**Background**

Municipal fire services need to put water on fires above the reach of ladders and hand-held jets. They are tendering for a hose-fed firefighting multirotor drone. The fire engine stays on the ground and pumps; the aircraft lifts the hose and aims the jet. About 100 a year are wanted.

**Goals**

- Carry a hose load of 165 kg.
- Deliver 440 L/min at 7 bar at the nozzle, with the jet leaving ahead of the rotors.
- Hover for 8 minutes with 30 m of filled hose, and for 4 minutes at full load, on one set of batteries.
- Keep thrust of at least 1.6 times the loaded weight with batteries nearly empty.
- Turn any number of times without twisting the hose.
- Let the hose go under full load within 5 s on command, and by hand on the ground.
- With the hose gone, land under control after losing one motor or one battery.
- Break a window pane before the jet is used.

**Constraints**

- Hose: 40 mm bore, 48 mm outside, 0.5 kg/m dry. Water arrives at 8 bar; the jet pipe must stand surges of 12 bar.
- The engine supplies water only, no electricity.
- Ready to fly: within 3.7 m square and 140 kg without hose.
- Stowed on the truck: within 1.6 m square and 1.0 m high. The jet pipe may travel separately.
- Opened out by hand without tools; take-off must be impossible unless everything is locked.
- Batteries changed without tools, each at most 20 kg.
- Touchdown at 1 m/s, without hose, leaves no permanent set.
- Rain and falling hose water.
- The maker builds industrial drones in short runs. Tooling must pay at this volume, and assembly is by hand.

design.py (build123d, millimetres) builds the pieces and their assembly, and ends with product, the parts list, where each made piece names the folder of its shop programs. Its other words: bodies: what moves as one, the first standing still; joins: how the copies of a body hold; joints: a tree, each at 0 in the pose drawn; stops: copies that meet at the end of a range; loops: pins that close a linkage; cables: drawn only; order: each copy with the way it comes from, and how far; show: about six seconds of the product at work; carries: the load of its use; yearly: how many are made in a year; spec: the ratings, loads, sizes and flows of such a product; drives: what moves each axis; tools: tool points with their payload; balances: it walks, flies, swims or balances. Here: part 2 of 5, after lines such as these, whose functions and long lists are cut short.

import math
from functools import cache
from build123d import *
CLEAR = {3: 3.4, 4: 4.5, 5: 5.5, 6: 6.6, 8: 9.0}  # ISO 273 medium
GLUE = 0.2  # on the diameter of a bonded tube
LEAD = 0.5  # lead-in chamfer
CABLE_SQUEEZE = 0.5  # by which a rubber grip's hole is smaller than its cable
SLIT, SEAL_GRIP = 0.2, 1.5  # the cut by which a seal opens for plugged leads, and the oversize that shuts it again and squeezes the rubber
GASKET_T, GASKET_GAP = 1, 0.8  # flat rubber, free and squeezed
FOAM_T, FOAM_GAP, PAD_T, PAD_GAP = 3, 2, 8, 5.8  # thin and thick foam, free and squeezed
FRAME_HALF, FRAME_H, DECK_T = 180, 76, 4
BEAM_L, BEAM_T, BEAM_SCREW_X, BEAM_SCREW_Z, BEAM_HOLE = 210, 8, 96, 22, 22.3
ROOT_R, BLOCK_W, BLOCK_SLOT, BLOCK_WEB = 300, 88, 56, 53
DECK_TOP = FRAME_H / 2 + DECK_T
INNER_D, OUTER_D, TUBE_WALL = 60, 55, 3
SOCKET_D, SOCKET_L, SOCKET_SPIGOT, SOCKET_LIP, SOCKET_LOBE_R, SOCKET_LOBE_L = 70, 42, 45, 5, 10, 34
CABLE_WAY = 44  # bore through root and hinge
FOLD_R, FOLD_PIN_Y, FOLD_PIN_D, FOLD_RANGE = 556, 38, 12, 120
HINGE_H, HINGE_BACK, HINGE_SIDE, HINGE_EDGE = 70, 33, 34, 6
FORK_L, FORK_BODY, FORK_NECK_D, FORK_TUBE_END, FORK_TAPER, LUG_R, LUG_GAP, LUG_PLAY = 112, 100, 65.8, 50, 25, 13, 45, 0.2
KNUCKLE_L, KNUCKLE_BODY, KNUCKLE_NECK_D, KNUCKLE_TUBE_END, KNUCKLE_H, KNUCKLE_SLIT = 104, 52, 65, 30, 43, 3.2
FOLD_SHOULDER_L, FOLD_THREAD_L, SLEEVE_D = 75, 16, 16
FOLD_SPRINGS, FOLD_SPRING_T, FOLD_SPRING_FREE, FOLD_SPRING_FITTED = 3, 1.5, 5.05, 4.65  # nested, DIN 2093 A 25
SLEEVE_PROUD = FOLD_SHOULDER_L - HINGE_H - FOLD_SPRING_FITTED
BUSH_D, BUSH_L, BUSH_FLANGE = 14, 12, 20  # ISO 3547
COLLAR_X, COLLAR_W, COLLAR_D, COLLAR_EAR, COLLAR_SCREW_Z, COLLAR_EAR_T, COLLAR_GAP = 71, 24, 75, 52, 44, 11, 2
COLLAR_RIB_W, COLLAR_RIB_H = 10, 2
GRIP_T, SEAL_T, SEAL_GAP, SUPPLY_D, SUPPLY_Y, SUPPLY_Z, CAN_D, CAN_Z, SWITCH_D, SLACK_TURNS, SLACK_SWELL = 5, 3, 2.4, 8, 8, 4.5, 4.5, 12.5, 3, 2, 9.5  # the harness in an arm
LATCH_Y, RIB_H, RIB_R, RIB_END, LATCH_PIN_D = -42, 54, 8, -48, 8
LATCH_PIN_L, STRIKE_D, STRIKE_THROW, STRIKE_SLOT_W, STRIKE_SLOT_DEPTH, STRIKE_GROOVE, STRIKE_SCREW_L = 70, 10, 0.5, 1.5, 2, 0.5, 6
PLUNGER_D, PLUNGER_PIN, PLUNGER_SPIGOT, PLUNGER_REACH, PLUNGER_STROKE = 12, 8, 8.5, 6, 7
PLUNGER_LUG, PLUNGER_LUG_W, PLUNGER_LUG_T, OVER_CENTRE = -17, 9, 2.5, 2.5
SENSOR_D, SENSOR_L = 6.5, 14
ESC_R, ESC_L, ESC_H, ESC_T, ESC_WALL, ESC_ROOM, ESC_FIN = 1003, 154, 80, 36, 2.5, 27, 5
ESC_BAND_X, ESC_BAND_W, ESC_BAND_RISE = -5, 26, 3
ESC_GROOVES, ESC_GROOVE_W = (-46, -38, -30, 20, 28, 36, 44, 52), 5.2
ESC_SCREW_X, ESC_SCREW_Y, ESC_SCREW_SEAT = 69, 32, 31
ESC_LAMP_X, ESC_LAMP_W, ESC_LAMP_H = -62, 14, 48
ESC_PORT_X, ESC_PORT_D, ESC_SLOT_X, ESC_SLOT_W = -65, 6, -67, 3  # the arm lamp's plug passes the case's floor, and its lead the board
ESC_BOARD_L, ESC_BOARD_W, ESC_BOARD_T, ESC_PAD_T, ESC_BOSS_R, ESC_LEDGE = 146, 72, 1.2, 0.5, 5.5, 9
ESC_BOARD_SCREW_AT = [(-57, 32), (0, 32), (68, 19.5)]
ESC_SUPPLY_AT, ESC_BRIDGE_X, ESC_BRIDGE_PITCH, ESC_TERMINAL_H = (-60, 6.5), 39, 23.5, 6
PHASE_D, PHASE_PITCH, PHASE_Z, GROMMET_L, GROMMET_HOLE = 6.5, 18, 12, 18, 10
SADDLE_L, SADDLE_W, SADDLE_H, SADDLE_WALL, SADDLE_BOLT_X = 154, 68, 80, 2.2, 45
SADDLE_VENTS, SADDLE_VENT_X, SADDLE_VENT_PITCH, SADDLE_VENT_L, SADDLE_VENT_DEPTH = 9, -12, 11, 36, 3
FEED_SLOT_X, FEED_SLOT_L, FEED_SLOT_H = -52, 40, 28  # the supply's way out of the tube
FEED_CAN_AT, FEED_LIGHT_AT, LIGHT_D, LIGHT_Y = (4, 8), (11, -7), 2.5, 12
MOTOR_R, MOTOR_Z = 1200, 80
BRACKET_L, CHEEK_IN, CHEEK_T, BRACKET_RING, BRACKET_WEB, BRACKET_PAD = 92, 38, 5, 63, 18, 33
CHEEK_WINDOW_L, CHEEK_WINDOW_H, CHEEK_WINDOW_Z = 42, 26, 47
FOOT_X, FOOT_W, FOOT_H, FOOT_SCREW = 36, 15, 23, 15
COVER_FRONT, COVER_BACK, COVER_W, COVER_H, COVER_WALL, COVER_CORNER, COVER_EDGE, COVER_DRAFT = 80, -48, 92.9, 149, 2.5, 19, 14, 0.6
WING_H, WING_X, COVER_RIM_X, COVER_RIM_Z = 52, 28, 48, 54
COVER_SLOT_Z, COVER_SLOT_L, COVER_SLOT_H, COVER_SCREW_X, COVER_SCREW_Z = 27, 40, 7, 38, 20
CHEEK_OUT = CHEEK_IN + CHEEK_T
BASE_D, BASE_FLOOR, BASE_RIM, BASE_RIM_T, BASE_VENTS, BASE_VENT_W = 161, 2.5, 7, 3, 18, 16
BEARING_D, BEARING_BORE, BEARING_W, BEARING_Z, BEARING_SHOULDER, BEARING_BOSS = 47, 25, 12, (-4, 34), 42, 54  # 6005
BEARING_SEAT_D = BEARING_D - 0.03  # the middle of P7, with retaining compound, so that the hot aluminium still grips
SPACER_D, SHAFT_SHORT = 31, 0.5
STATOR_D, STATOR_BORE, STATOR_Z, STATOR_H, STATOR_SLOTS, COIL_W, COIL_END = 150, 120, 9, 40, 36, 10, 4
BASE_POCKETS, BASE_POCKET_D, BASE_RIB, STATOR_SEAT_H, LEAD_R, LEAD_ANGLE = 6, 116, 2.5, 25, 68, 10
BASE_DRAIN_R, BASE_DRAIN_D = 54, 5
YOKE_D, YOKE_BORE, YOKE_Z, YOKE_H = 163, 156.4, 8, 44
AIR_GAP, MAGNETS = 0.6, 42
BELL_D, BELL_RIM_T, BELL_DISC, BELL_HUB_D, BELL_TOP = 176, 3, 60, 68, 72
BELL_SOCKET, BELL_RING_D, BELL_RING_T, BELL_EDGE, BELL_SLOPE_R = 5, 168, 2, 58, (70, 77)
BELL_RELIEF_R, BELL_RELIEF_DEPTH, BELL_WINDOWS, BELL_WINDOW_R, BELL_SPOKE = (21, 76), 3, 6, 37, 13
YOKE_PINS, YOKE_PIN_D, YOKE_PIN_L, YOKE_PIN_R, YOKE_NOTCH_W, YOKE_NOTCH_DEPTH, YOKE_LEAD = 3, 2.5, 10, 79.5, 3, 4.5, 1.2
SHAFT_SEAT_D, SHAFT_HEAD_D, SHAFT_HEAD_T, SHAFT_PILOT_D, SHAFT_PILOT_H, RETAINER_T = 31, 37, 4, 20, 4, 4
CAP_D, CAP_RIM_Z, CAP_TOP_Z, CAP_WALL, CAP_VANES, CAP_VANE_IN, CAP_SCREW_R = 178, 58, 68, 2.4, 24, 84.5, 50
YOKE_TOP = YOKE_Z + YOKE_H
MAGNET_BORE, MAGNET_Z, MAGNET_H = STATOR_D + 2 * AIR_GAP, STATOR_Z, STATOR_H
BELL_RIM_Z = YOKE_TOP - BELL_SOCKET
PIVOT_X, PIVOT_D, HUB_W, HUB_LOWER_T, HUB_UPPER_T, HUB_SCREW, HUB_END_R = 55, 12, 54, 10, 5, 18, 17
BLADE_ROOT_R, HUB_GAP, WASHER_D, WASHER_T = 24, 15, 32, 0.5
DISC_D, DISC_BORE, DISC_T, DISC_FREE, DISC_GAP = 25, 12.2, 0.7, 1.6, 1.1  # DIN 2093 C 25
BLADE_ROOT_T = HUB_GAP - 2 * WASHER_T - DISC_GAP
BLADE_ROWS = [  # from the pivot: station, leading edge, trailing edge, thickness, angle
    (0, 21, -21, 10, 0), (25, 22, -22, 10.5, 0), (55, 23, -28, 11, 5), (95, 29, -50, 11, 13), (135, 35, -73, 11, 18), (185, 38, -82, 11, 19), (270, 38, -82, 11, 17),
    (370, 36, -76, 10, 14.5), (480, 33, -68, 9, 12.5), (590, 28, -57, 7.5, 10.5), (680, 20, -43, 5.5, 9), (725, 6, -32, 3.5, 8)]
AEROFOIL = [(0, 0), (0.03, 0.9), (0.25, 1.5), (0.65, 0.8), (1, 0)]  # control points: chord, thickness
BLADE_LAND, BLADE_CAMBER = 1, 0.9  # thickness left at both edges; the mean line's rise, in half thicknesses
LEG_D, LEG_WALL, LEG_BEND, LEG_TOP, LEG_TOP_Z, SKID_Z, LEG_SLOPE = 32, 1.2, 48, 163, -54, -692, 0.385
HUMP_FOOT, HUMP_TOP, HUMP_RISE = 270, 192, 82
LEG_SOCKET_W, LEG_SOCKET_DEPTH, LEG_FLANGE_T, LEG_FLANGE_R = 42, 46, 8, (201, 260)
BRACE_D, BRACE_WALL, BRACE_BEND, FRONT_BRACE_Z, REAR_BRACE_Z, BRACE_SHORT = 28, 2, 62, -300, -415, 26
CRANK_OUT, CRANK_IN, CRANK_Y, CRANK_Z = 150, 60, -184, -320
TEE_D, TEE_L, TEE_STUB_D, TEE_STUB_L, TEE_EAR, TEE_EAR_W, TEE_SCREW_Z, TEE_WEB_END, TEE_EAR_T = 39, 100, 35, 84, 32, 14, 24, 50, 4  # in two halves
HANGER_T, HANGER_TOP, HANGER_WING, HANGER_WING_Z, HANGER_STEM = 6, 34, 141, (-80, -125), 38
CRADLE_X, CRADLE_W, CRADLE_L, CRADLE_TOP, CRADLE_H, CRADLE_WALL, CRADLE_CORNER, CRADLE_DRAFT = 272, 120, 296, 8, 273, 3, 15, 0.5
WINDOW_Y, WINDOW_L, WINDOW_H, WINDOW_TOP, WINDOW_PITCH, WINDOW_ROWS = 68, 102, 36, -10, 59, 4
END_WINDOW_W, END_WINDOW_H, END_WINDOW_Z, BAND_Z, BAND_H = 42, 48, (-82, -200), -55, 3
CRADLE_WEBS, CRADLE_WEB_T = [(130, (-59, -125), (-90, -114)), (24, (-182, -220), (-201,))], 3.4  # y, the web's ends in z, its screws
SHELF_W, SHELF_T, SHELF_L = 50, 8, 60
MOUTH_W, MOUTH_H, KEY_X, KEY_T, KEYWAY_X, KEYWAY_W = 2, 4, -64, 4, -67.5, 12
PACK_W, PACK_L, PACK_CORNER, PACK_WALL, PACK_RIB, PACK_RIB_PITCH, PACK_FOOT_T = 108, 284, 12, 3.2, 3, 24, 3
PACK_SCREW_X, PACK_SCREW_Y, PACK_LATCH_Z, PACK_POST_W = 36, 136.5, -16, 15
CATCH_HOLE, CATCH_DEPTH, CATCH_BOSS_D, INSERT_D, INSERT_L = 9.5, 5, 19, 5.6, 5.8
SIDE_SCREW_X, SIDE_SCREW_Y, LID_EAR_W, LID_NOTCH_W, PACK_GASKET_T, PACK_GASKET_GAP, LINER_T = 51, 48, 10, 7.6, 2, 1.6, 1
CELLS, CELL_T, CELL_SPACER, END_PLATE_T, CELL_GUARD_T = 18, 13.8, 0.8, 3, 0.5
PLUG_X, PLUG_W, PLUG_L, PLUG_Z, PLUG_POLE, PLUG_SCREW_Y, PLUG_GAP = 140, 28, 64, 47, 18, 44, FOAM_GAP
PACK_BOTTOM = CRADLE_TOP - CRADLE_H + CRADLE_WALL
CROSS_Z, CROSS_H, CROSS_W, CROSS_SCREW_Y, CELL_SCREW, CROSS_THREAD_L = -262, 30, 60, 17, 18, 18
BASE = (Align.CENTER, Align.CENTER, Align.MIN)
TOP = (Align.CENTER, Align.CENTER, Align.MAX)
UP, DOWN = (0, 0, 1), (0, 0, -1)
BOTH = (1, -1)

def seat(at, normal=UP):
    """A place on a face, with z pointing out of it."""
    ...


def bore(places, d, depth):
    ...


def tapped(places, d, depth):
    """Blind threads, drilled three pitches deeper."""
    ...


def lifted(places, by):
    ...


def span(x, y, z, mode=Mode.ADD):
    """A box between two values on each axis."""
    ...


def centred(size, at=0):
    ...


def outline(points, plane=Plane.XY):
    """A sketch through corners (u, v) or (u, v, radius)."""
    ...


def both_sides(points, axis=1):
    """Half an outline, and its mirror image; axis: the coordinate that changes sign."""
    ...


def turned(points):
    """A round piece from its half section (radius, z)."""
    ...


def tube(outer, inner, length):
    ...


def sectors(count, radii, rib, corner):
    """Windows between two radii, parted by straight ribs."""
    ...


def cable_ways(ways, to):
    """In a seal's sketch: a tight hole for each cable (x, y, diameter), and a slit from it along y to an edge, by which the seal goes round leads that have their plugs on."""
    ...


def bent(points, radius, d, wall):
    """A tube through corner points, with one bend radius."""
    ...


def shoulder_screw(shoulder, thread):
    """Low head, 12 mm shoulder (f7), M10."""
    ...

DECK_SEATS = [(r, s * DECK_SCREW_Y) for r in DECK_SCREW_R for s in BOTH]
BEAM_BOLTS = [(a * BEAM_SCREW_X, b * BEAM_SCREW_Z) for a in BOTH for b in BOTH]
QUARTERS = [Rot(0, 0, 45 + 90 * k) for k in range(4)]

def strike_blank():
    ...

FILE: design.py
def strike_ends():
    """The room that the two eccentric ends keep, about their own axis."""
    r, end, shoulder = LATCH_PIN_D / 2, LATCH_PIN_L / 2, RIB_H / 2 - LEAD
    return turned(both_sides([(0, end), (r - LEAD, end), (r, end - LEAD), (r, shoulder), (STRIKE_D / 2 + STRIKE_THROW, shoulder)]))


def make_strike_pin():
    """An eccentric: turned by its slot until the latch shuts tight, then locked by a grub screw in its groove"""
    with BuildPart() as piece:
        add(strike_ends())
        add(Pos(0, STRIKE_THROW) * strike_blank(), mode=Mode.INTERSECT)
        with Locations((0, 0, LATCH_PIN_L / 2)):
            Box(STRIKE_D, STRIKE_SLOT_W, STRIKE_SLOT_DEPTH, align=TOP, mode=Mode.SUBTRACT)
    return piece.part


def make_fold_pin():
    """Its nut is tightened on the shoulder with 32 N m, so that the fold's friction can't turn it"""
    return shoulder_screw(FOLD_SHOULDER_L, FOLD_THREAD_L)


def make_fold_spring():
    """As fitted: the sleeve is picked from lengths 0.1 apart, so that the stack is 0.4 short of its free height and presses with 8.5 kN"""
    high = FOLD_SPRINGS * FOLD_SPRING_T
    return turned([(DISC_D / 2, 0), (DISC_D / 2, high), (DISC_BORE / 2, FOLD_SPRING_FITTED), (DISC_BORE / 2, FOLD_SPRING_FITTED - high)])


SLEEVE_L = (HINGE_H - LUG_GAP) / 2 + SLEEVE_PROUD


def make_fold_sleeve():
    """Slides in the lower lug, so that the springs clamp the knuckle against the upper one. Some 20 N m of friction hold a folded arm on a slope of 15 degrees"""
    inner, outer = FOLD_PIN_D / 2 + 0.01, SLEEVE_D / 2 - 0.02
    return turned([(inner, 0), (outer - LEAD, 0), (outer, -LEAD), (outer, LEAD - SLEEVE_L), (outer - LEAD, -SLEEVE_L), (inner, -SLEEVE_L)])


def make_bush():
    inner, outer = FOLD_PIN_D / 2 + 0.01, BUSH_D / 2 + 0.02
    return turned([(inner, 1), (BUSH_FLANGE / 2, 1), (BUSH_FLANGE / 2, 0), (outer, 0), (outer, 1 - BUSH_L), (inner, 1 - BUSH_L)])


def collar_plan(d):
    with BuildSketch() as ring:
        Circle(d / 2)
        RectangleRounded(2 * COLLAR_EAR_T, 2 * COLLAR_EAR, 2)
        fillet(ring.vertices().filter_by(lambda v: abs(math.hypot(v.X, v.Y) - d / 2) < 0.01 and abs(v.Y) > 1), 3.2)
        Circle(KNUCKLE_NECK_D / 2, mode=Mode.SUBTRACT)
        split(bisect_by=Plane.YZ.offset(COLLAR_GAP / 2))
    return ring.sketch


def make_collar():
    """Half of the clamp round the knuckle's slit socket, with a rib along its middle: one ear passes a screw, the other is tapped. x is across the split, y is up."""
    with BuildPart() as piece:
        extrude(collar_plan(COLLAR_D - 2 * COLLAR_RIB_H), COLLAR_W / 2, both=True)
        extrude(collar_plan(COLLAR_D), COLLAR_RIB_W / 2, both=True)
        for s, d in ((1, CLEAR[6]), (-1, 6)):
            bore([seat((COLLAR_EAR_T, s * COLLAR_SCREW_Z, 0), (1, 0, 0))], d, COLLAR_EAR_T)
    return piece.part


HARNESS = [(a * SUPPLY_Y, b * SUPPLY_Z, SUPPLY_D) for a in BOTH for b in BOTH] + [(s * SUPPLY_Y, s * CAN_Z, CAN_D) for s in BOTH]
SWITCH_WAY = (-SUPPLY_Y, CAN_Z, SWITCH_D)


def slit_disc(bore_d, ways, thickness):
    """A rubber disc that goes round its cables, and is then pushed into a bore."""
    with BuildPart() as piece:
        with BuildSketch():
            Circle((bore_d + SEAL_GRIP) / 2)
            cable_ways(ways, -bore_d)
        extrude(amount=thickness)
    return piece.part


def make_cable_grip():
    """Holds the harness in the knuckle, so that folding doesn't pull on its terminals"""
    return slit_disc(CABLE_WAY, HARNESS, GRIP_T)


def make_root_seal():
    """Keeps water from the hinge out of the frame. It goes in and comes out with the arm, whose socket squeezes it on the floor of the block's bore"""
    return slit_disc(SOCKET_D, HARNESS + [SWITCH_WAY], SEAL_T)


def make_tube_plug():
    """Shuts the outer tube's end round the position light's two leads"""
    return slit_disc(OUTER_D - 2 * TUBE_WALL, [(s * LIGHT_Y, 0, LIGHT_D) for s in BOTH], SEAL_T)


def make_plunger_body():
    """Its spigot takes the load; the screw through its one lug sets the way that the pin's bevel faces."""
    with BuildPart() as piece:
        Cylinder(7, 5, align=BASE)
        with BuildSketch():
            SlotCenterPoint((PLUNGER_LUG / 2, 0), (PLUNGER_LUG, 0), PLUNGER_LUG_W)
        extrude(amount=PLUNGER_LUG_T)
        Cylinder(PLUNGER_D / 2 - 0.03, PLUNGER_SPIGOT, align=TOP)
        Hole(PLUNGER_PIN / 2 + 0.02)
        bore([Pos(PLUNGER_LUG, 0, PLUNGER_LUG_T)], CLEAR[4], PLUNGER_LUG_T)
    return piece.part


def make_plunger_pin():
    """Bevelled at 37 degrees toward +y, and guided against turning: the shutting lever or the sinking pack pushes it back by itself."""
    r, tip = PLUNGER_PIN / 2, -PLUNGER_SPIGOT - PLUNGER_REACH
    with BuildPart() as piece:
        add(turned([(0, tip), (r, tip), (r, 5), (7, 5), (7, 9), (11, 12), (11, 16), (8, 18), (2.5, 18), (2.5, 25), (0, 25)]))
        extrude(outline([(LEAD - r, tip), (r + LEAD, tip), (r + LEAD, -PLUNGER_SPIGOT)], Plane.YZ), PLUNGER_PIN, both=True, mode=Mode.SUBTRACT)
    return piece.part


def make_latch_sensor():
    return turned([(0, 0), (SENSOR_D / 2, 0), (SENSOR_D / 2, -SENSOR_L), (0, -SENSOR_L)])


# Speed controllers

ESC_SCREWS = [(a * ESC_SCREW_X, b * ESC_SCREW_Y) for a in BOTH for b in BOTH]
ESC_BOARD_SCREWS = [(x, s * y) for x, y in ESC_BOARD_SCREW_AT for s in BOTH]
ESC_INSIDE = ESC_L / 2 - ESC_WALL, ESC_H / 2 - ESC_WALL
ESC_BOSS = ESC_SCREW_X - ESC_BOSS_R, ESC_SCREW_Y - ESC_BOSS_R
PHASES = (-1, 0, 1)
PHASE_HOLES = [seat((ESC_L / 2, k * PHASE_PITCH, PHASE_Z), (1, 0, 0)) for k in PHASES]
SADDLE_BOLT = seat((0, SADDLE_H / 2, SADDLE_BOLT_X), (0, 1, 0))


def saddle_section(stock=0):
    """A thin box round a ring, with thick corners for the screws; x is across the arm, y is up."""
    inner = (OUTER_D + GLUE) / 2
    with BuildSketch() as section:
        RectangleRounded(SADDLE_W, SADDLE_H, 0.5)
        with BuildSketch(mode=Mode.SUBTRACT) as voids:
            Rectangle(SADDLE_W - 2 * SADDLE_WALL, SADDLE_H - 2 * SADDLE_WALL)
            Circle(inner + SADDLE_WALL, mode=Mode.SUBTRACT)
            Rectangle(12, SADDLE_H, mode=Mode.SUBTRACT)
            Rectangle(SADDLE_W, FEED_SLOT_H + 2 * SADDLE_WALL, mode=Mode.SUBTRACT)
            with GridLocations(SADDLE_W, 2 * ESC_SCREW_Y + 4, 2, 2):
                Rectangle(14, 13, mode=Mode.SUBTRACT)
            fillet(voids.vertices(), 0.8)
        Circle(inner - stock, mode=Mode.SUBTRACT)
    return section.sketch


def make_saddle():
    """Bored after extrusion and bonded on the outer tube; its flanks close the two controller cases on gaskets, and vents let air through its hollows. z runs outward."""
    with BuildPart() as piece:
        extrude(saddle_section(), SADDLE_L / 2, both=True)
        with BuildSketch(Plane.YZ):
            with Locations((0, FEED_SLOT_X)):
                RectangleRounded(FEED_SLOT_H, FEED_SLOT_L, 8)
        extrude(amount=SADDLE_W, both=True, mode=Mode.SUBTRACT)
        for s in BOTH:
            with BuildSketch(Plane.XZ.offset(s * SADDLE_H / 2)):
                with Locations((0, SADDLE_VENT_X)):
                    with GridLocations(0, SADDLE_VENT_PITCH, 1, SADDLE_VENTS):
                        SlotOverall(SADDLE_VENT_L, ESC_GROOVE_W)
            extrude(amount=-s * SADDLE_VENT_DEPTH, mode=Mode.SUBTRACT)
        bore([seat((s * SADDLE_W / 2, y, x), (s, 0, 0)) for x, y in ESC_SCREWS for s in BOTH], 4, 9)
        bore([SADDLE_BOLT], 6.2, SADDLE_H)
    return piece.part


def esc_recess():
    """The case's floor without the six ledges that the board is screwed to."""
    (x, y), (boss_x, boss_y), half = ESC_INSIDE, ESC_BOSS, ESC_LEDGE / 2
    (rear, _), (middle, middle_y), (_, front_y) = ESC_BOARD_SCREW_AT
    return outline(both_sides([(-x, boss_y, 3.2), (rear + half, boss_y, 3), (rear + half, y, 3.2), (middle - half, y, 3.2), (middle - half, middle_y - half, 3), (middle + half, middle_y - half, 3),
                               (middle + half, y, 3.2), (boss_x, y, 3.2), (boss_x, front_y - half, 3), (x, front_y - half, 3.2)]))


def esc_room(inset=0):
    """The case's inside, between the four bosses for its screws."""
    (x, y), (boss_x, boss_y) = [v - inset for v in ESC_INSIDE], ESC_BOSS
    return outline(both_sides(both_sides([(x, boss_y, 3.2), (boss_x, boss_y, ESC_BOSS_R), (boss_x, y, 3.2)], 0)))


def make_esc_case():
    """A finned tray; six screws draw the board down on its ledges, and so set the thickness of the thermal pad between it and the floor."""
    floor = ESC_T - ESC_FIN
    with BuildPart() as piece:
        (left, right), side, band = centred(ESC_BAND_W, ESC_BAND_X), ESC_H / 2, ESC_H / 2 + ESC_BAND_RISE
        plan = [(-ESC_L / 2, side, 6), (left - 2, side, 3.2), (left, band, 2), (right, band, 2), (right + 2, side, 3.2), (ESC_L / 2, side, 6)]
        extrude(outline(both_sides(plan)), ESC_T + ESC_BAND_RISE)
        for x in ((-ESC_L, left), (right, ESC_L)):
            span(x, centred(2 * band), (ESC_T, ESC_T + ESC_BAND_RISE), Mode.SUBTRACT)
        for x in ESC_GROOVES:
            span(centred(ESC_GROOVE_W, x), centred(ESC_H), (floor, ESC_T), Mode.SUBTRACT)
        extrude(esc_room(), ESC_ROOM - ESC_PAD_T, mode=Mode.SUBTRACT)
        extrude(Pos(0, 0, ESC_ROOM - ESC_PAD_T) * esc_recess(), ESC_PAD_T, mode=Mode.SUBTRACT)
        with BuildSketch(Plane.XY.offset(ESC_T)):
            with Locations((ESC_LAMP_X, 0)):
                RectangleRounded(ESC_LAMP_W + 0.2, ESC_LAMP_H + 0.2, 3.1)
        extrude(amount=-ESC_FIN, mode=Mode.SUBTRACT)
        tops = [Pos(x, y, ESC_T) for x, y in ESC_SCREWS]
        bore(tops, CLEAR[4], ESC_T)
        bore(tops, 8, ESC_T - ESC_SCREW_SEAT)
        bore([Pos(ESC_PORT_X, 0, ESC_T)], ESC_PORT_D, ESC_T)
        tapped([seat((x, y, ESC_ROOM - ESC_PAD_T), DOWN) for x, y in ESC_BOARD_SCREWS], 3, 7)
        bore(PHASE_HOLES, GROMMET_HOLE, ESC_WALL + 1)
    return piece.part


def make_controller_gasket():
    """Between the case's rim and the saddle; it runs round each screw"""
    with BuildPart() as piece:
        with BuildSketch():
            RectangleRounded(ESC_L, ESC_H, 6)
            add(esc_room(1), mode=Mode.SUBTRACT)
            with Locations(*ESC_SCREWS):
                Circle(CLEAR[4] / 2, mode=Mode.SUBTRACT)
        extrude(amount=GASKET_T)
    return piece.part


def make_feed_seal():
    """Squeezed into the saddle's slot round a controller's four leads, so that a wet tube leaves the case dry"""
    supply = [(ESC_SUPPLY_AT[0] - FEED_SLOT_X, s * SUPPLY_Z, SUPPLY_D) for s in BOTH]
    with BuildPart() as piece:
        with BuildSketch():
            RectangleRounded(FEED_SLOT_L + SEAL_GRIP, FEED_SLOT_H + SEAL_GRIP, 8 + SEAL_GRIP / 2)
            cable_ways([(*FEED_CAN_AT, CAN_D)], FEED_SLOT_H)
            cable_ways([*supply, (*FEED_LIGHT_AT, LIGHT_D)], -FEED_SLOT_H)
        extrude(amount=GRIP_T)
    return piece.part


def board(length, width, thickness, holes):
    with BuildPart() as piece:
        with BuildSketch():
            RectangleRounded(length, width, 3)
            with Locations(*holes):
                Circle(1.6, mode=Mode.SUBTRACT)
        extrude(amount=thickness)
    return piece.part


def make_esc_board():
    """Notched round the case's corner bosses. An open slot goes round the arm lamp's lead, which has its plug on."""
    x, y = (v - 1 for v in ESC_BOSS)
    with BuildPart() as piece:
        extrude(outline(both_sides(both_sides([(ESC_BOARD_L / 2, y, 2), (x, y, ESC_BOSS_R), (x, ESC_BOARD_W / 2, 2)], 0))), ESC_BOARD_T)
        with BuildSketch():
            SlotCenterPoint((-ESC_BOARD_L / 2, 0), (ESC_SLOT_X, 0), ESC_SLOT_W)
        extrude(amount=ESC_BOARD_T, mode=Mode.SUBTRACT)
        bore([Pos(*at, ESC_BOARD_T) for at in ESC_BOARD_SCREWS], 3.2, ESC_BOARD_T)
    return piece.part


def make_thermal_pad():
    """Dispensed on the floor, it flows out under the board and cures, so that it wets both and doesn't bow the board"""
    with BuildPart() as piece:
        extrude(Face(esc_recess().outer_wire().offset_2d(-1.5)), ESC_PAD_T, dir=UP)
        bore([Pos(ESC_PORT_X, 0, ESC_PAD_T)], ESC_PORT_D, ESC_PAD_T)
    return piece.part


def make_phase_grommet():
    """Three tapered sleeves on one plate, which seal and support the motor's leads."""
    with BuildPart() as piece:
        with BuildSketch():
            SlotCenterToCenter(2 * PHASE_PITCH, 13)
        extrude(amount=3)
        with GridLocations(PHASE_PITCH, 0, len(PHASES), 1):
            Cone(6, 4.8, GROMMET_L, align=BASE)
            Cone(GROMMET_HOLE / 2 - 0.2, GROMMET_HOLE / 2 - 0.05, ESC_WALL + 1, align=TOP)
            Hole((PHASE_D - CABLE_SQUEEZE) / 2)
    return piece.part

def make_arm_lamp():
    with BuildPart() as piece:
        with BuildSketch():
            RectangleRounded(ESC_LAMP_W, ESC_LAMP_H, 3)
        extrude(amount=ESC_FIN + 1.5)
        chamfer(piece.edges().group_by(Axis.Z)[-1], 1)
    return piece.part


# Pod

POD_BOLT = seat((0, BRACKET_PAD, 0), (0, 1, 0))


def bracket_section(stock=0):
    """A ring between two cheeks; x is across the arm, y is up."""
    with BuildSketch() as section:
        Circle(BRACKET_RING / 2)
        Rectangle(2 * CHEEK_IN, BRACKET_WEB)
        Rectangle(14, 2 * BRACKET_PAD)
        with GridLocations(CHEEK_IN + CHEEK_OUT, 0, 2, 1):
            Rectangle(CHEEK_T, 2 * MOTOR_Z)
        fillet(section.vertices().filter_by(lambda v: abs(abs(v.Y) - BRACKET_WEB / 2) < 0.01), 2)
        if stock:
            with GridLocations(CHEEK_IN + CHEEK_OUT - stock, 2 * MOTOR_Z - FOOT_H + stock, 2, 2):
                Rectangle(CHEEK_T + stock, FOOT_H + stock)
        Circle((OUTER_D + GLUE) / 2 - stock, mode=Mode.SUBTRACT)
    return section.sketch


def make_pod_bracket():
    """Both motors stand on its cheeks, whose ends are milled after extrusion, as the bore is. z runs outward."""
    with BuildPart() as piece:
        extrude(bracket_section(), BRACKET_L / 2, both=True)
        with BuildSketch(Plane.YZ):
            with GridLocations(2 * CHEEK_WINDOW_Z, 0, 2, 1):
                RectangleRounded(CHEEK_WINDOW_H, CHEEK_WINDOW_L, 7)
        extrude(amount=CHEEK_OUT, both=True, mode=Mode.SUBTRACT)
        bore([seat((CHEEK_OUT, a * (MOTOR_Z - FOOT_SCREW), b * FOOT_X), (1, 0, 0)) for a in BOTH for b in BOTH], 8.4, 2 * CHEEK_OUT)
        bore([seat((a * CHEEK_OUT, b * COVER_SCREW_Z, COVER_SCREW_X), (a, 0, 0)) for a in BOTH for b in BOTH], 4, CHEEK_T)
        bore([POD_BOLT], 6.2, 2 * BRACKET_PAD)
    return piece.part


COVER_HOLES = [seat((COVER_SCREW_X, a * (CHEEK_OUT + COVER_WALL + 0.05), b * COVER_SCREW_Z), (0, a, 0)) for a in BOTH for b in BOTH]


def cover_body(inset):
    with BuildPart() as body:
        with BuildSketch(Plane.YZ.offset(COVER_BACK)):
            RectangleRounded(COVER_W - 2 * inset, COVER_H - 2 * inset, COVER_CORNER - inset)
        extrude(amount=COVER_FRONT - COVER_BACK - inset, taper=COVER_DRAFT)
        fillet(body.edges().group_by(Axis.X)[-1], COVER_EDGE - inset)
    return body.part


def cover_side():
    """What the cover takes of its body, seen from the side."""
    side = [(COVER_BACK, WING_H / 4, 4), (COVER_BACK + 10, WING_H / 2 - 4, 6), (WING_X, WING_H / 2, 6), (COVER_RIM_X, COVER_RIM_Z, 6), (COVER_RIM_X, COVER_H), (2 * COVER_FRONT, COVER_H)]
    with BuildPart() as room:
        extrude(outline(both_sides(side), Plane.XZ), COVER_W, both=True)
    return room.part


def cover_moulding():
    with BuildPart() as piece:
        add(cover_body(0))
        add(cover_body(COVER_WALL), mode=Mode.SUBTRACT)
        add(cover_side(), mode=Mode.INTERSECT)
        with BuildSketch(Plane.YZ.offset(COVER_FRONT)):
            with GridLocations(0, 2 * COVER_SLOT_Z, 1, 2):
                SlotOverall(COVER_SLOT_L, COVER_SLOT_H)
        extrude(amount=-COVER_WALL, mode=Mode.SUBTRACT)
    return piece.part


def make_pod_cover():
    """A rounded nose with two wings that lie on the bracket's cheeks."""
    with BuildPart() as piece:
        add(cover_moulding())
        bore(lifted(COVER_HOLES, 1), CLEAR[4], 3 * COVER_WALL)
    return piece.part


def make_position_light():
    """z points out of the cover; the flange lies behind it."""
    with BuildPart() as piece:
        with BuildSketch():
            SlotOverall(COVER_SLOT_L - 0.3, COVER_SLOT_H - 0.3)
        extrude(amount=COVER_WALL + 13, taper=2)
        Box(COVER_SLOT_L + 6, COVER_SLOT_H + 6, 5, align=TOP)
    return piece.part


# Motor

LEAD_HOLES = [(LEAD_R * math.sin(math.radians(k * LEAD_ANGLE)), -LEAD_R * math.cos(math.radians(k * LEAD_ANGLE))) for k in PHASES]
HUB_SCREWS = [(a * HUB_SCREW, b * HUB_SCREW) for a in BOTH for b in BOTH]
CAP_SCREWS = PolarLocations(CAP_SCREW_R, 3).local_locations
YOKE_PIN_SEATS = [Pos(0, 0, BELL_EDGE) * place for place in PolarLocations(YOKE_PIN_R, YOKE_PINS).local_locations]
BEARING_TOP = BEARING_Z[1] + BEARING_W
FOOT_THREADS = [seat((a * FOOT_X, b * (CHEEK_IN - 0.05), -FOOT_SCREW), (0, b, 0)) for a in BOTH for b in BOTH]


def bearing_seats():
    r, low = BEARING_SEAT_D / 2, BEARING_Z[0]
    return turned([(0, low), (r + LEAD, low), (r, low + LEAD), (r, low + BEARING_W), (BEARING_SHOULDER / 2, low + BEARING_W), (BEARING_SHOULDER / 2, BEARING_Z[1]),
                   (r, BEARING_Z[1]), (r, BEARING_TOP - LEAD), (r + LEAD, BEARING_TOP), (0, BEARING_TOP)])


def stator_carrier():
    r, rim, top = STATOR_BORE / 2 - 0.02, BASE_D / 2, STATOR_Z + STATOR_SEAT_H
    return turned([(0, 0), (rim, 0), (rim, BASE_RIM), (r + 2, BASE_RIM), (r + 2, STATOR_Z), (r, STATOR_Z), (r, top - LEAD), (r - LEAD, top), (BEARING_BOSS / 2, top),
                   (BEARING_BOSS / 2, BEARING_TOP), (0, BEARING_TOP)])


def make_motor_base():
    """Carries the stator and both bearings. Air enters through the notches of its rim, and each pocket has a drain; two feet fit between the bracket's cheeks."""
    with BuildPart() as piece:
        add(stator_carrier())
        with BuildSketch():
            RectangleRounded(2 * FOOT_X + FOOT_W, 2 * CHEEK_IN - 0.1, 1.5)
        extrude(amount=-FOOT_H)
        span(centred(2 * FOOT_X - FOOT_W), centred(2 * CHEEK_IN), (-FOOT_H, BEARING_Z[0]), Mode.SUBTRACT)
        add(bearing_seats(), mode=Mode.SUBTRACT)
        with BuildSketch(Plane.XY.offset(BASE_FLOOR)):
            Circle(BASE_D / 2 - BASE_RIM_T)
            Circle(STATOR_BORE / 2 + 1.98, mode=Mode.SUBTRACT)
        extrude(amount=BASE_RIM - BASE_FLOOR, mode=Mode.SUBTRACT)
        extrude(Pos(0, 0, BASE_FLOOR) * sectors(BASE_POCKETS, (BEARING_BOSS / 2, BASE_POCKET_D / 2), BASE_RIB, 6), BEARING_TOP, mode=Mode.SUBTRACT)
        with Locations((0, 0, BASE_FLOOR)):
            with PolarLocations(BASE_D / 2, BASE_VENTS):
                Box(12, BASE_VENT_W, BASE_RIM, align=BASE, mode=Mode.SUBTRACT)
        bore([Pos(x, y, BASE_FLOOR) for x, y in LEAD_HOLES], PHASE_D + 2, BASE_FLOOR)
        bore(lifted(PolarLocations(BASE_DRAIN_R, BASE_POCKETS, 180 / BASE_POCKETS).local_locations, BASE_FLOOR), BASE_DRAIN_D, BASE_FLOOR)
        tapped(FOOT_THREADS, 8, 18)
    return piece.part


def make_stator():
    """Laminated teeth, each with its coil"""
    with BuildPart() as piece:
        with BuildSketch():
            Circle(STATOR_D / 2)
            Circle(STATOR_BORE / 2, mode=Mode.SUBTRACT)
            with PolarLocations(STATOR_D / 2, STATOR_SLOTS, 180 / STATOR_SLOTS):
                Rectangle(5, 2, mode=Mode.SUBTRACT)
        extrude(amount=STATOR_H)
        with Locations((0, 0, STATOR_H / 2)):
            with PolarLocations(LEAD_R, STATOR_SLOTS):
                Box(COIL_W, COIL_W, STATOR_H + 2 * COIL_END)
    return piece.part


def yoke_ring():
    outer, inner = YOKE_D / 2, YOKE_BORE / 2
    return turned([(inner - 2, YOKE_Z), (outer - LEAD, YOKE_Z), (outer, YOKE_Z + LEAD), (outer, YOKE_TOP - YOKE_LEAD), (outer - LEAD, YOKE_TOP), (inner + LEAD, YOKE_TOP),
                   (inner, YOKE_TOP - YOKE_LEAD), (inner, MAGNET_Z), (inner - 2, MAGNET_Z)])


def make_yoke():
    """The steel can that closes the magnets' flux. Three open notches drop over the bell's pins, with 0.25 of play a side, before the press fit bites; they clock it and back that fit up.

    It is pressed in with retaining compound, which holds it along the axis in the heat too, when the bell grows away from it.
    """
    with BuildPart() as piece:
        add(yoke_ring())
        with Locations((0, 0, YOKE_TOP)):
            with PolarLocations(YOKE_D / 2, YOKE_PINS):
                Box(2 * YOKE_PIN_L, YOKE_NOTCH_W, YOKE_NOTCH_DEPTH, align=TOP, mode=Mode.SUBTRACT)
    return piece.part


def make_magnets():
    with BuildPart() as piece:
        with BuildSketch():
            Circle(YOKE_BORE / 2 - 0.05)
            Circle(MAGNET_BORE / 2, mode=Mode.SUBTRACT)
            with PolarLocations(MAGNET_BORE / 2, MAGNETS):
                Rectangle(3, 1.5, mode=Mode.SUBTRACT)
        extrude(amount=MAGNET_H)
    return piece.part


def bell_disc():
    socket, ring, rim_top = YOKE_D / 2 - 0.07, BELL_RING_D / 2, BELL_RIM_Z + BELL_RIM_T
    bore_r, head_z = SHAFT_SEAT_D / 2, BELL_TOP - SHAFT_HEAD_T
    return turned([(bore_r, YOKE_TOP), (socket, YOKE_TOP), (socket, BELL_RIM_Z + LEAD), (socket + LEAD, BELL_RIM_Z), (BELL_D / 2, BELL_RIM_Z), (BELL_D / 2, rim_top), (ring, rim_top),
                   (ring, BELL_EDGE), (BELL_SLOPE_R[1], BELL_EDGE), (BELL_SLOPE_R[0], BELL_DISC), (BELL_HUB_D / 2, BELL_DISC), (BELL_HUB_D / 2, BELL_TOP - LEAD),
                   (BELL_HUB_D / 2 - LEAD, BELL_TOP), (SHAFT_HEAD_D / 2 + 0.2, BELL_TOP), (SHAFT_HEAD_D / 2 + 0.2, head_z), (bore_r + LEAD, head_z), (bore_r, head_z - LEAD)])


def make_bell():
    """Pressed over the yoke, and on the shaft; carries the hub and the fan cap. Its spokes arch over the coils, and the air leaves between them."""
    with BuildPart() as piece:
        add(bell_disc())
        with BuildSketch(Plane.XY.offset(YOKE_TOP)):
            Circle(BELL_RELIEF_R[1])
            Circle(BELL_RELIEF_R[0], mode=Mode.SUBTRACT)
        extrude(amount=BELL_RELIEF_DEPTH, mode=Mode.SUBTRACT)
        extrude(Pos(0, 0, YOKE_TOP + BELL_RING_T) * sectors(BELL_WINDOWS, (BELL_WINDOW_R, BELL_D), BELL_SPOKE, 6), BELL_TOP, mode=Mode.SUBTRACT)
        bore([Pos(x, y, BELL_TOP) for x, y in HUB_SCREWS], 6, BELL_TOP)
        bore([Pos(0, 0, BELL_DISC) * p for p in CAP_SCREWS], 4, BELL_DISC)
        bore(YOKE_PIN_SEATS, YOKE_PIN_D - 0.02, YOKE_PIN_L)
    return piece.part


def make_shaft():
    """Its head is shut in between bell and hub, so that it holds thrust either way. It ends short of the lower bearing's face, so that the retainer clamps the inner rings."""
    r, seat_r, low, head_z, top = BEARING_BORE / 2 + 0.004, SHAFT_SEAT_D / 2 + 0.04, BEARING_Z[0] + SHAFT_SHORT, BELL_TOP - SHAFT_HEAD_T, BELL_TOP + SHAFT_PILOT_H
    pilot = SHAFT_PILOT_D / 2 - 0.02
    with BuildPart() as piece:
        add(turned([(0, low), (r - LEAD, low), (r, low + LEAD), (r, BEARING_TOP), (seat_r - LEAD, BEARING_TOP), (seat_r, BEARING_TOP + LEAD), (seat_r, head_z), (SHAFT_HEAD_D / 2, head_z),
                    (SHAFT_HEAD_D / 2, BELL_TOP), (pilot, BELL_TOP), (pilot, top - LEAD), (pilot - LEAD, top), (0, top)]))
        bore([Pos(0, 0, top)], 14, 50)
        tapped([seat((0, 0, low), DOWN)], 8, 15)
    return piece.part


def make_retainer():
    r = SHAFT_SEAT_D / 2
    return turned([(4.2, 0), (r, 0), (r, LEAD - RETAINER_T), (r - LEAD, -RETAINER_T), (4.2, -RETAINER_T)])


SPACER_L = BEARING_Z[1] - BEARING_Z[0] - BEARING_W


def make_bearing_spacer():
    """As long as the base's shoulder: it carries the press and the retainer's clamp from ring to ring, past the balls, which keep their own C4 play"""
    inner, outer = BEARING_BORE / 2 + 0.05, SPACER_D / 2
    return turned([(inner, 0), (outer, 0), (outer, SPACER_L), (inner + LEAD, SPACER_L), (inner, SPACER_L - LEAD)])


def make_bearing_ring(inner):
    return tube(32, BEARING_BORE, BEARING_W) if inner else tube(BEARING_D, 32.6, BEARING_W)


def cap_height(r):
    """The underside of the fan cap's cone."""
    hub = BELL_HUB_D / 2 + 0.3
    return CAP_TOP_Z + (CAP_RIM_Z - CAP_TOP_Z) * (r - hub) / (CAP_D / 2 - hub)


def make_fan_cap():
    """A shallow cone on radial vanes: it keeps rain out, and pumps air through the motor."""
    hub, rim, foot = BELL_HUB_D / 2 + 0.3, CAP_D / 2, BELL_RIM_Z + BELL_RIM_T
    with BuildPart() as piece:
        with Locations((0, 0, foot)):
            with PolarLocations((CAP_VANE_IN + BELL_D / 2) / 2, CAP_VANES):
                Wedge(BELL_D / 2 - CAP_VANE_IN - 0.4, 10, 1.8, -0.2, -0.2, BELL_D / 2 - CAP_VANE_IN - 0.2, 2, rotation=(90, 0, 0), align=(Align.CENTER, Align.MIN, Align.CENTER))
        with Locations(*[Pos(0, 0, BELL_DISC) * p for p in CAP_SCREWS]):
            Cone(6.1, 6.4, CAP_TOP_Z - BELL_DISC, align=BASE)
        add(turned([(hub, cap_height(hub) + 1), (rim, CAP_RIM_Z + 1), (rim, BELL_TOP), (hub, BELL_TOP)]), mode=Mode.SUBTRACT)
        add(turned([(hub, CAP_TOP_Z), (rim, CAP_RIM_Z), (rim, CAP_RIM_Z + CAP_WALL), (hub, CAP_TOP_Z + CAP_WALL)]))
        with Locations(*[Pos(0, 0, BELL_DISC + CAP_WALL) * p for p in CAP_SCREWS]):
            Cone(4.1, 4.4, BELL_TOP - BELL_DISC, align=BASE, mode=Mode.SUBTRACT)
            Cylinder(CLEAR[4] / 2, CAP_WALL, align=TOP, mode=Mode.SUBTRACT)
    return piece.part


# Hub and blades

HUB_BLOCK = PIVOT_X - BLADE_ROOT_R - 0.2
PIVOTS = [(s * PIVOT_X, 0) for s in BOTH]


def hub_plan():
    with BuildSketch() as sketch:
        with Locations(*PIVOTS):
            Circle(HUB_END_R)
        RectangleRounded(2 * HUB_BLOCK, HUB_W, 3)
        make_hull()
    return sketch.sketch


def make_hub():
    """The lower plate; the block in its middle spaces the upper plate and stops the folded blades."""
    with BuildPart() as piece:
        extrude(hub_plan(), HUB_LOWER_T)
        with BuildSketch():
            RectangleRounded(2 * HUB_BLOCK, HUB_W, 3)
        extrude(amount=HUB_LOWER_T + HUB_GAP)
        top = HUB_LOWER_T + HUB_GAP
        bore([Pos(0, 0, top)], SHAFT_PILOT_D, top)
        bore([Pos(x, y, top) for x, y in HUB_SCREWS], 6.2, top)
        bore([Pos(x, y, HUB_LOWER_T) for x, y in PIVOTS], 10, HUB_LOWER_T)
    return piece.part


def make_hub_plate():
    with BuildPart() as piece:
        extrude(hub_plan(), HUB_UPPER_T)
        for points, d in (([(0, 0)], SHAFT_PILOT_D), (HUB_SCREWS, 6.2), (PIVOTS, PIVOT_D)):
            bore([Pos(x, y, HUB_UPPER_T) for x, y in points], d, HUB_UPPER_T)
    return piece.part


def make_pivot_screw():
    return shoulder_screw(HUB_GAP + HUB_UPPER_T, HUB_LOWER_T)


def make_blade_washer():
    """Its PTFE side lies on the blade."""
    return tube(WASHER_D, PIVOT_D + 0.3, WASHER_T)


def aerofoil(x, lead, trail, thickness, angle):
    """The blade's section at one station: cambered, with a land at each edge, and sheared to its pitch angle."""
    camber = min(angle / 6, 1) * BLADE_CAMBER

    def skin(side):
        stations = [(lead + (trail - lead) * chord, height) for chord, height in AEROFOIL]
        return [Vector(x, y, y * math.tan(math.radians(angle)) + (side * BLADE_LAND + (side + camber) * height * (thickness - BLADE_LAND)) / 2) for y, height in stations]

    upper, lower = skin(1), skin(-1)
    return Face(Wire([Edge.make_bezier(*upper), Edge.make_line(upper[-1], lower[-1]), Edge.make_bezier(*lower[::-1]), Edge.make_line(lower[0], upper[0])]))


def blade_eye():
    half, flat = BLADE_ROOT_T / 2, BLADE_ROOT_R - 3
    with BuildPart() as eye:
        with BuildSketch(Plane.XZ):
            with BuildLine():
                Polyline((flat, half), (0, half), (0, -half), (flat, -half))
                ThreePointArc((flat, -half), (BLADE_ROOT_R, 0), (flat, half))
            make_face()
        revolve()
    return Rot(0, 0, 180) * eye.part


@cache
def make_blade_ccw():
    """Turns anticlockwise seen from above; the origin is its pivot.

    A coaxial pair of rotors lifts 1470 N at 2400 rpm, with 67 N m on the upper one; the loaded hover takes 1650 rpm and 31 N m.
    """
    with BuildPart() as piece:
        loft([aerofoil(*row) for row in BLADE_ROWS])
        add(blade_eye())
        Hole(PIVOT_D / 2 + 0.05)
    return piece.part


def make_blade_cw():
    with BuildPart() as piece:
        add(mirror(make_blade_ccw(), Plane.XZ, mode=Mode.PRIVATE))
    return piece.part


# Landing gear

def leg_at(z):
    """How far a leg's axis lies from both middle planes at a height."""
    return LEG_TOP + LEG_SLOPE * (LEG_TOP_Z - z)


LOOP_STRETCH = math.hypot(1, LEG_SLOPE)
LEG_LEAN = math.atan(LEG_SLOPE * math.sqrt(2))
LEG_PATH = both_sides([(LEG_TOP, (LEG_TOP_Z - SKID_Z) * LOOP_STRETCH, 0), (leg_at(SKID_Z), 0, 0), (HUMP_FOOT, 0, 0), (HUMP_TOP, HUMP_RISE * LOOP_STRETCH, 0)], 0)
LOOP_PLACE = Plane((leg_at(SKID_Z), 0, SKID_Z), x_dir=(0, 1, 0), z_dir=(1, 0, LEG_SLOPE)).location
LEG_END = Plane((LEG_TOP * math.sqrt(2), 0, LEG_TOP_Z), x_dir=(0, 1, 0), z_dir=(math.sin(LEG_LEAN), 0, -math.cos(LEG_LEAN))).location  # as its arm sees it; z runs down the leg
LEG_BOLT = LEG_END * seat((LEG_SOCKET_W / 2, 0, LEG_SOCKET_DEPTH / 2), (1, 0, 0))
LOOP_HOLES = [LOOP_PLACE.inverse() * QUARTERS[k] * LEG_BOLT for k in (0, 3)]
LEG_FLANGE = Pos(LEG_TOP * math.sqrt(2), 0, -DECK_TOP)


def make_leg_loop():
    """Two legs and a skid in one chromoly tube, bent soft and then tempered to 32 HRC, so that it takes a touchdown at 1 m/s without a set. It lies flat, with the skid along x."""
    with BuildPart() as piece:
        add(bent(LEG_PATH, LEG_BEND, LEG_D, LEG_WALL))
        bore(LOOP_HOLES, 6.2, LEG_SOCKET_W)
    return piece.part


def make_leg_socket():
    """The origin is on its flange, above the leg's end."""
    local, half = LEG_FLANGE.inverse(), LEG_SOCKET_W / 2
    inner, outer = (r - LEG_FLANGE.position.X for r in LEG_FLANGE_R)
    down, side = Vector(math.sin(LEG_LEAN), -math.cos(LEG_LEAN)), Vector(math.cos(LEG_LEAN), math.sin(LEG_LEAN))
    mouth = Vector(0, LEG_TOP_Z + DECK_TOP) + down * LEG_SOCKET_DEPTH
    a, b = mouth - side * (half - 2), mouth + side * (half - 2)
    with BuildPart() as piece:
        span((inner, outer), centred(BLOCK_W), (0, -LEG_FLANGE_T))
        fillet(piece.edges().filter_by(Axis.Z), 4)
        extrude(outline([(inner, 0), (inner, -LEG_FLANGE_T), (a.X, a.Y, 2), (b.X, b.Y, 2), (outer, -LEG_FLANGE_T - 18, 8), (outer, 0)], Plane.XZ), half, both=True)
        bore([local * LEG_END * Pos(0, 0, LEG_SOCKET_DEPTH)], LEG_D + 0.2, LEG_SOCKET_DEPTH)
        bore([local * LEG_BOLT], 6.2, LEG_SOCKET_W)
        bore([Pos(r - LEG_FLANGE.position.X, y, 0) for r, y in DECK_SEATS], CLEAR[6], LEG_FLANGE_T)
    return piece.part


TEE_ANGLE = math.degrees(math.asin(LEG_SLOPE / math.hypot(1, LEG_SLOPE, LEG_SLOPE)))
TEE_SCREWS = [seat((TEE_STUB_L - TEE_EAR_W / 2, TEE_EAR_T, s * TEE_SCREW_Z), (0, 1, 0)) for s in BOTH]
TEE_SLEEVE = Rot(0, TEE_ANGLE, 0)


def tee_bores():
    with BuildPart() as room:
        with Locations(TEE_SLEEVE):
            Cylinder((LEG_D + GLUE) / 2, 3 * TEE_L)
        with Locations(Rot(0, 90, 0)):
            Cylinder((BRACE_D + GLUE) / 2, 2 * TEE_STUB_L, align=BASE)
    return room.part


def make_tee_half():
    """Two halves are bonded and bolted round a leg and the end of a brace, which runs along x."""
    end, stub = TEE_L / 2, TEE_STUB_D / 2
    with BuildPart() as piece:
        add(TEE_SLEEVE * turned([(0, end), (LEG_D / 2, end), (TEE_D / 2, end - 2), (TEE_D / 2, 2 - end), (LEG_D / 2, -end), (0, -end)]))
        add(Rot(0, 90, 0) * turned([(0, 0), (stub, 0), (stub, TEE_STUB_L - 2.5), (BRACE_D / 2, TEE_STUB_L - 0.5), (0, TEE_STUB_L - 0.5)]))
        extrude(outline([(0, 10 - end), (TEE_WEB_END, 2 - stub), (TEE_WEB_END, stub - 2), (16, end - 10)], Plane.XZ), 2.5, dir=(0, 1, 0))
        extrude(outline(both_sides([(TEE_STUB_L, TEE_EAR, 4), (TEE_STUB_L - TEE_EAR_W, TEE_EAR, 4)]), Plane.XZ), TEE_EAR_T, dir=(0, 1, 0), taper=2)
        split(bisect_by=Plane.XZ, keep=Keep.BOTTOM)
        add(tee_bores(), mode=Mode.SUBTRACT)
        bore(TEE_SCREWS, CLEAR[4], TEE_EAR_T)
    return piece.part


def make_tee_cap():
    with BuildPart() as piece:
        add(mirror(make_tee_half(), Plane.XZ, mode=Mode.PRIVATE))
    return piece.part


REAR_BRACE_L = 2 * (leg_at(REAR_BRACE_Z) - BRACE_SHORT)
CRANK = Vector(0, CRANK_Y + leg_at(FRONT_BRACE_Z), CRANK_Z - FRONT_BRACE_Z)
CRANK_PATH = both_sides([(leg_at(FRONT_BRACE_Z) - BRACE_SHORT, 0, 0), (CRANK_OUT, 0, 0), (CRANK_IN, CRANK.length, 0)], 0)


def make_rear_brace():
    return tube(BRACE_D, BRACE_D - 2 * BRACE_WALL, REAR_BRACE_L)


def make_front_brace():
    """Cranked back and down to carry the lance."""
    return bent(CRANK_PATH, BRACE_BEND, BRACE_D, BRACE_WALL)


# Packs

CRADLE_BOLTS = [(s * y, z) for y, ends, screws in CRADLE_WEBS for z in screws for s in BOTH]
CROSS_BOLTS = [(s * CROSS_SCREW_Y, CROSS_Z + CROSS_H / 2) for s in BOTH]
HANGER_OUT = FRAME_HALF + HANGER_T
LATCH_FACE = CRADLE_L / 2 + 5.5


def make_hanger():
    """Hangs a cradle and one end of the cross beam from the frame; y is up."""
    shoulder, (wing_top, wing_low) = BEAM_L / 2 + 2, HANGER_WING_Z
    half = [(shoulder, HANGER_TOP, 5), (shoulder, -DECK_TOP - 12, 10), (HANGER_WING, wing_top, 10), (HANGER_WING, wing_low, 8), (HANGER_WING - 45, wing_low, 15),
            (HANGER_STEM, wing_low - 55, 20), (HANGER_STEM, CROSS_Z, 6)]
    with BuildPart() as piece:
        with BuildSketch():
            add(outline(both_sides(half, 0)))
            add(outline(both_sides([(78, 12, 10), (84, wing_top - 15, 20), (14, wing_low - 42, 12)], 0)), mode=Mode.SUBTRACT)
        extrude(amount=HANGER_T)
        bore([Pos(x, y, HANGER_T) for x, y in BEAM_BOLTS + CROSS_BOLTS], CLEAR[8], HANGER_T)
        bore([Pos(x, y, HANGER_T) for x, y in CRADLE_BOLTS], 6, HANGER_T)
    return piece.part


SHELF_Z = CRADLE_TOP - CRADLE_H - SHELF_T
SHELF_HOLES = [seat((SHELF_T, z - SHELF_Z, y), (1, 0, 0)) for y, z in CROSS_BOLTS]


def make_cradle_shelf():
    """A length of angle under the pack's inboard wall, held by the cross beam's screws. It takes the 3.1 kN of a touchdown at 22 g, with 150 MPa; y is up."""
    with BuildPart() as piece:
        extrude(outline([(0, 0), (SHELF_W, 0), (SHELF_W, SHELF_T), (SHELF_T, SHELF_T), (SHELF_T, SHELF_W), (0, SHELF_W)]), SHELF_L / 2, both=True)
        bore(SHELF_HOLES, CLEAR[8], SHELF_T)
    return piece.part


def cradle_body(inset):
    with BuildPart() as body:
        with BuildSketch(Plane.XY.offset(CRADLE_TOP)):
            RectangleRounded(CRADLE_W - 2 * inset, CRADLE_L - 2 * inset, CRADLE_CORNER - inset)
        extrude(amount=CRADLE_H - inset, dir=DOWN, taper=CRADLE_DRAFT)
    return body.part


def keyway(wall):
    """The groove for the pack's key, or the ridge that holds it."""
    half, floor, side = KEYWAY_W / 2 + wall, KEYWAY_X - wall, -CRADLE_W / 2 + 3 * CRADLE_WALL + 1
    with BuildPart() as ridge:
        extrude(outline(both_sides([(floor, half, 2 + wall), (side, half + 1)]), Plane.XY.offset(CRADLE_TOP)), CRADLE_H - CRADLE_WALL + wall, dir=DOWN, taper=CRADLE_DRAFT)
    return ridge.part


def cradle_room():
    """What the core leaves: the pack's room, its keyway, and a funnel at the mouth."""
    inset = CRADLE_WALL - MOUTH_W
    with BuildPart() as room:
        with BuildSketch(Plane.XY.offset(CRADLE_TOP)):
            RectangleRounded(CRADLE_W - 2 * inset, CRADLE_L - 2 * inset, CRADLE_CORNER - inset)
        extrude(amount=2 * MOUTH_H, dir=DOWN, taper=math.degrees(math.atan2(MOUTH_W, MOUTH_H)))
        add([cradle_body(CRADLE_WALL), keyway(0)])
    return room.part


CRADLE_CATCHES = [Plane((0, s * LATCH_FACE, PACK_LATCH_Z), x_dir=(-s, 0, 0), z_dir=(0, s, 0)).location for s in BOTH]  # y is up


def make_cradle():
    """A basket that guides and guards a pack; left and right are alike, so each end has a seat for the catch.

    Its floor stands on the shelf, with a heel against it. The six bosses lie in webs and only keep it from tipping: 250 N on each upper one at 22 g.
    A pack that is the wrong way round lands with its key on the rim.
    """
    lean, foot = math.tan(math.radians(CRADLE_DRAFT)), HANGER_OUT - CRADLE_X
    rows = [WINDOW_TOP - WINDOW_H / 2 - k * WINDOW_PITCH for k in range(WINDOW_ROWS)]
    with BuildPart() as piece:
        add(cradle_body(0))
        for z in [CRADLE_TOP - BAND_H] + [BAND_Z - k * WINDOW_PITCH for k in range(WINDOW_ROWS)]:
            grow = 1.5 - (CRADLE_TOP - z) * lean
            with BuildSketch(Plane.XY.offset(z)):
                RectangleRounded(CRADLE_W + 2 * grow, CRADLE_L + 2 * grow, CRADLE_CORNER + grow)
            extrude(amount=BAND_H)
        with Locations(*[seat((foot, y, z), (1, 0, 0)) for y, z in CRADLE_BOLTS]):
            Cone(5.3, 5.7, -foot - CRADLE_W / 2 + 4, align=BASE)
        with BuildSketch(Plane.YZ.offset(-CRADLE_W / 2 + 4)):
            for y, (top, low), screws in CRADLE_WEBS:
                with Locations(*[(s * y, (top + low) / 2) for s in BOTH]):
                    Rectangle(CRADLE_WEB_T, top - low)
        extrude(amount=-foot - CRADLE_W / 2 + 4, dir=(-1, 0, 0), taper=1)
        heel, wall, bottom = foot + SHELF_T, -CRADLE_W / 2 + 4, CRADLE_TOP - CRADLE_H
        extrude(outline([(heel, bottom), (wall, bottom), (wall, PACK_BOTTOM), (heel, PACK_BOTTOM - 0.4)], Plane.XZ), SHELF_L / 2, both=True)
        with Locations(*CRADLE_CATCHES):
            Cone(CATCH_BOSS_D / 2 + 0.2, CATCH_BOSS_D / 2, PLUNGER_SPIGOT, align=TOP)
            with Locations((PLUNGER_LUG, 0)):
                Cone(INSERT_D + 0.2, INSERT_D, PLUNGER_SPIGOT, align=TOP)
        add(keyway(CRADLE_WALL))
        add(cradle_room(), mode=Mode.SUBTRACT)
        with BuildSketch(Plane.YZ):
            with Locations(*[(s * WINDOW_Y, z) for s in BOTH for z in rows]):
                RectangleRounded(WINDOW_L, WINDOW_H, 3)
        extrude(amount=CRADLE_W, mode=Mode.SUBTRACT)
        with BuildSketch(Plane.YZ):
            with Locations(*[(s * WINDOW_Y, z) for s in BOTH for z in rows]):
                RectangleRounded(WINDOW_L / 2, WINDOW_H, 3)
        extrude(amount=-CRADLE_W, mode=Mode.SUBTRACT)
        with BuildSketch(Plane.XZ):
            with Locations(*[(0, z) for z in END_WINDOW_Z]):
                RectangleRounded(END_WINDOW_W, END_WINDOW_H, 3)
        extrude(amount=CRADLE_L, both=True, mode=Mode.SUBTRACT)
        with BuildSketch(Plane.XY.offset(PACK_BOTTOM)):
            with GridLocations(26, 2 * WINDOW_Y, 3, 2):
                SlotOverall(WINDOW_L, 7, rotation=90)
        extrude(amount=-CRADLE_WALL, mode=Mode.SUBTRACT)
        bore(lifted(CRADLE_CATCHES, 1), PLUNGER_D + 0.1, PLUNGER_SPIGOT + 2)
        bore([catch * Pos(PLUNGER_LUG, 0, 1) for catch in CRADLE_CATCHES], INSERT_D, PLUNGER_SPIGOT + 2)
        with Locations(*[seat((foot, y, z), (-1, 0, 0)) for y, z in CRADLE_BOLTS]):
            Cone(1.95, 2.3, 33, align=TOP, mode=Mode.SUBTRACT)
    return piece.part


def make_insert():
    return turned([(2, 0), (INSERT_D / 2, 0), (INSERT_D / 2, -INSERT_L), (2, -INSERT_L)])


PACK_SCREWS = [(a * PACK_SCREW_X, b * PACK_SCREW_Y) for a in BOTH for b in BOTH]

SIDE_SCREWS = [(a * SIDE_SCREW_X, b * SIDE_SCREW_Y) for a in BOTH for b in BOTH]
FOOT_TOP, LID_Z = PACK_BOTTOM + PACK_FOOT_T, CRADLE_TOP + 1
CASE_Z, CASE_H, CASE_W = FOOT_TOP, LID_Z - FOOT_TOP - PACK_GASKET_GAP, PACK_W - 2 * PACK_RIB
CELL_Z, CELL_TOP = FOOT_TOP + FOAM_GAP, LID_Z - PAD_GAP
CELL_W, CELL_H, STACK_L = CASE_W - 2 * (PACK_WALL + LINER_T), CELL_TOP - CELL_Z, CELLS * CELL_T - CELL_SPACER
END_PLATE_Y, PAD_MARGIN = STACK_L / 2 + PAD_GAP, 4
PLUG_LOCAL = PLUG_X - CRADLE_X
CASE_THREADS = [seat((x, y, z), way) for x, y in PACK_SCREWS for z, way in ((CASE_H, UP), (0, DOWN))]
CASE_SIDE_THREADS = [Pos(x, y, CASE_H) for x, y in SIDE_SCREWS]
CASE_CATCHES = [seat((0, s * PACK_L / 2, PACK_LATCH_Z - CASE_Z), (0, s, 0)) for s in BOTH]


def pack_room():
    """The inside of the case. At each end a post and two lobes for the screws back the end plate."""
    x, y, back, lobe, post = CASE_W / 2 - PACK_WALL, PACK_L / 2 - PACK_WALL, END_PLATE_Y + END_PLATE_T, PACK_SCREW_X - 5, PACK_POST_W / 2
    return outline(both_sides(both_sides([(x, back, 1), (lobe, back, 3), (lobe, y, 1), (post, y, 1), (post, back, 2)], 0)))


def pack_section():
    """A ribbed tube; the middle rib on its inboard side runs out into a key."""
    with BuildSketch() as section:
        RectangleRounded(CASE_W, PACK_L, PACK_CORNER)
        with GridLocations(0, PACK_RIB_PITCH, 1, 11):
            RectangleRounded(PACK_W, 8, 1.5)
        with Locations((KEY_X / 2, 0)):
            RectangleRounded(-KEY_X, KEY_T, 1.5)
        add(pack_room(), mode=Mode.SUBTRACT)
    return section.sketch


def make_pack_case():
    """The holes for the catch are blind."""
    with BuildPart() as piece:
        extrude(pack_section(), CASE_H)
        tapped(CASE_THREADS, 4, 12)
        tapped(CASE_SIDE_THREADS, 3, 9)
        bore(CASE_CATCHES, CATCH_HOLE, CATCH_DEPTH)
    return piece.part


def make_pack_gasket():
    """Of 40 Shore, squeezed by 0.4. The lid's eight screws are 96 apart at most, and between them it lifts by 0.06"""
    with BuildPart() as piece:
        with BuildSketch():
            RectangleRounded(CASE_W, PACK_L, PACK_CORNER)
            with Locations(*SIDE_SCREWS):
                RectangleRounded(PACK_W - 2 * SIDE_SCREW_X + 1, LID_EAR_W, 1.5)
            add(pack_room(), mode=Mode.SUBTRACT)
            with Locations(*PACK_SCREWS):
                Circle(CLEAR[4] / 2, mode=Mode.SUBTRACT)
            with Locations(*SIDE_SCREWS):
                Circle(1.5, mode=Mode.SUBTRACT)
        extrude(amount=PACK_GASKET_T)
    return piece.part
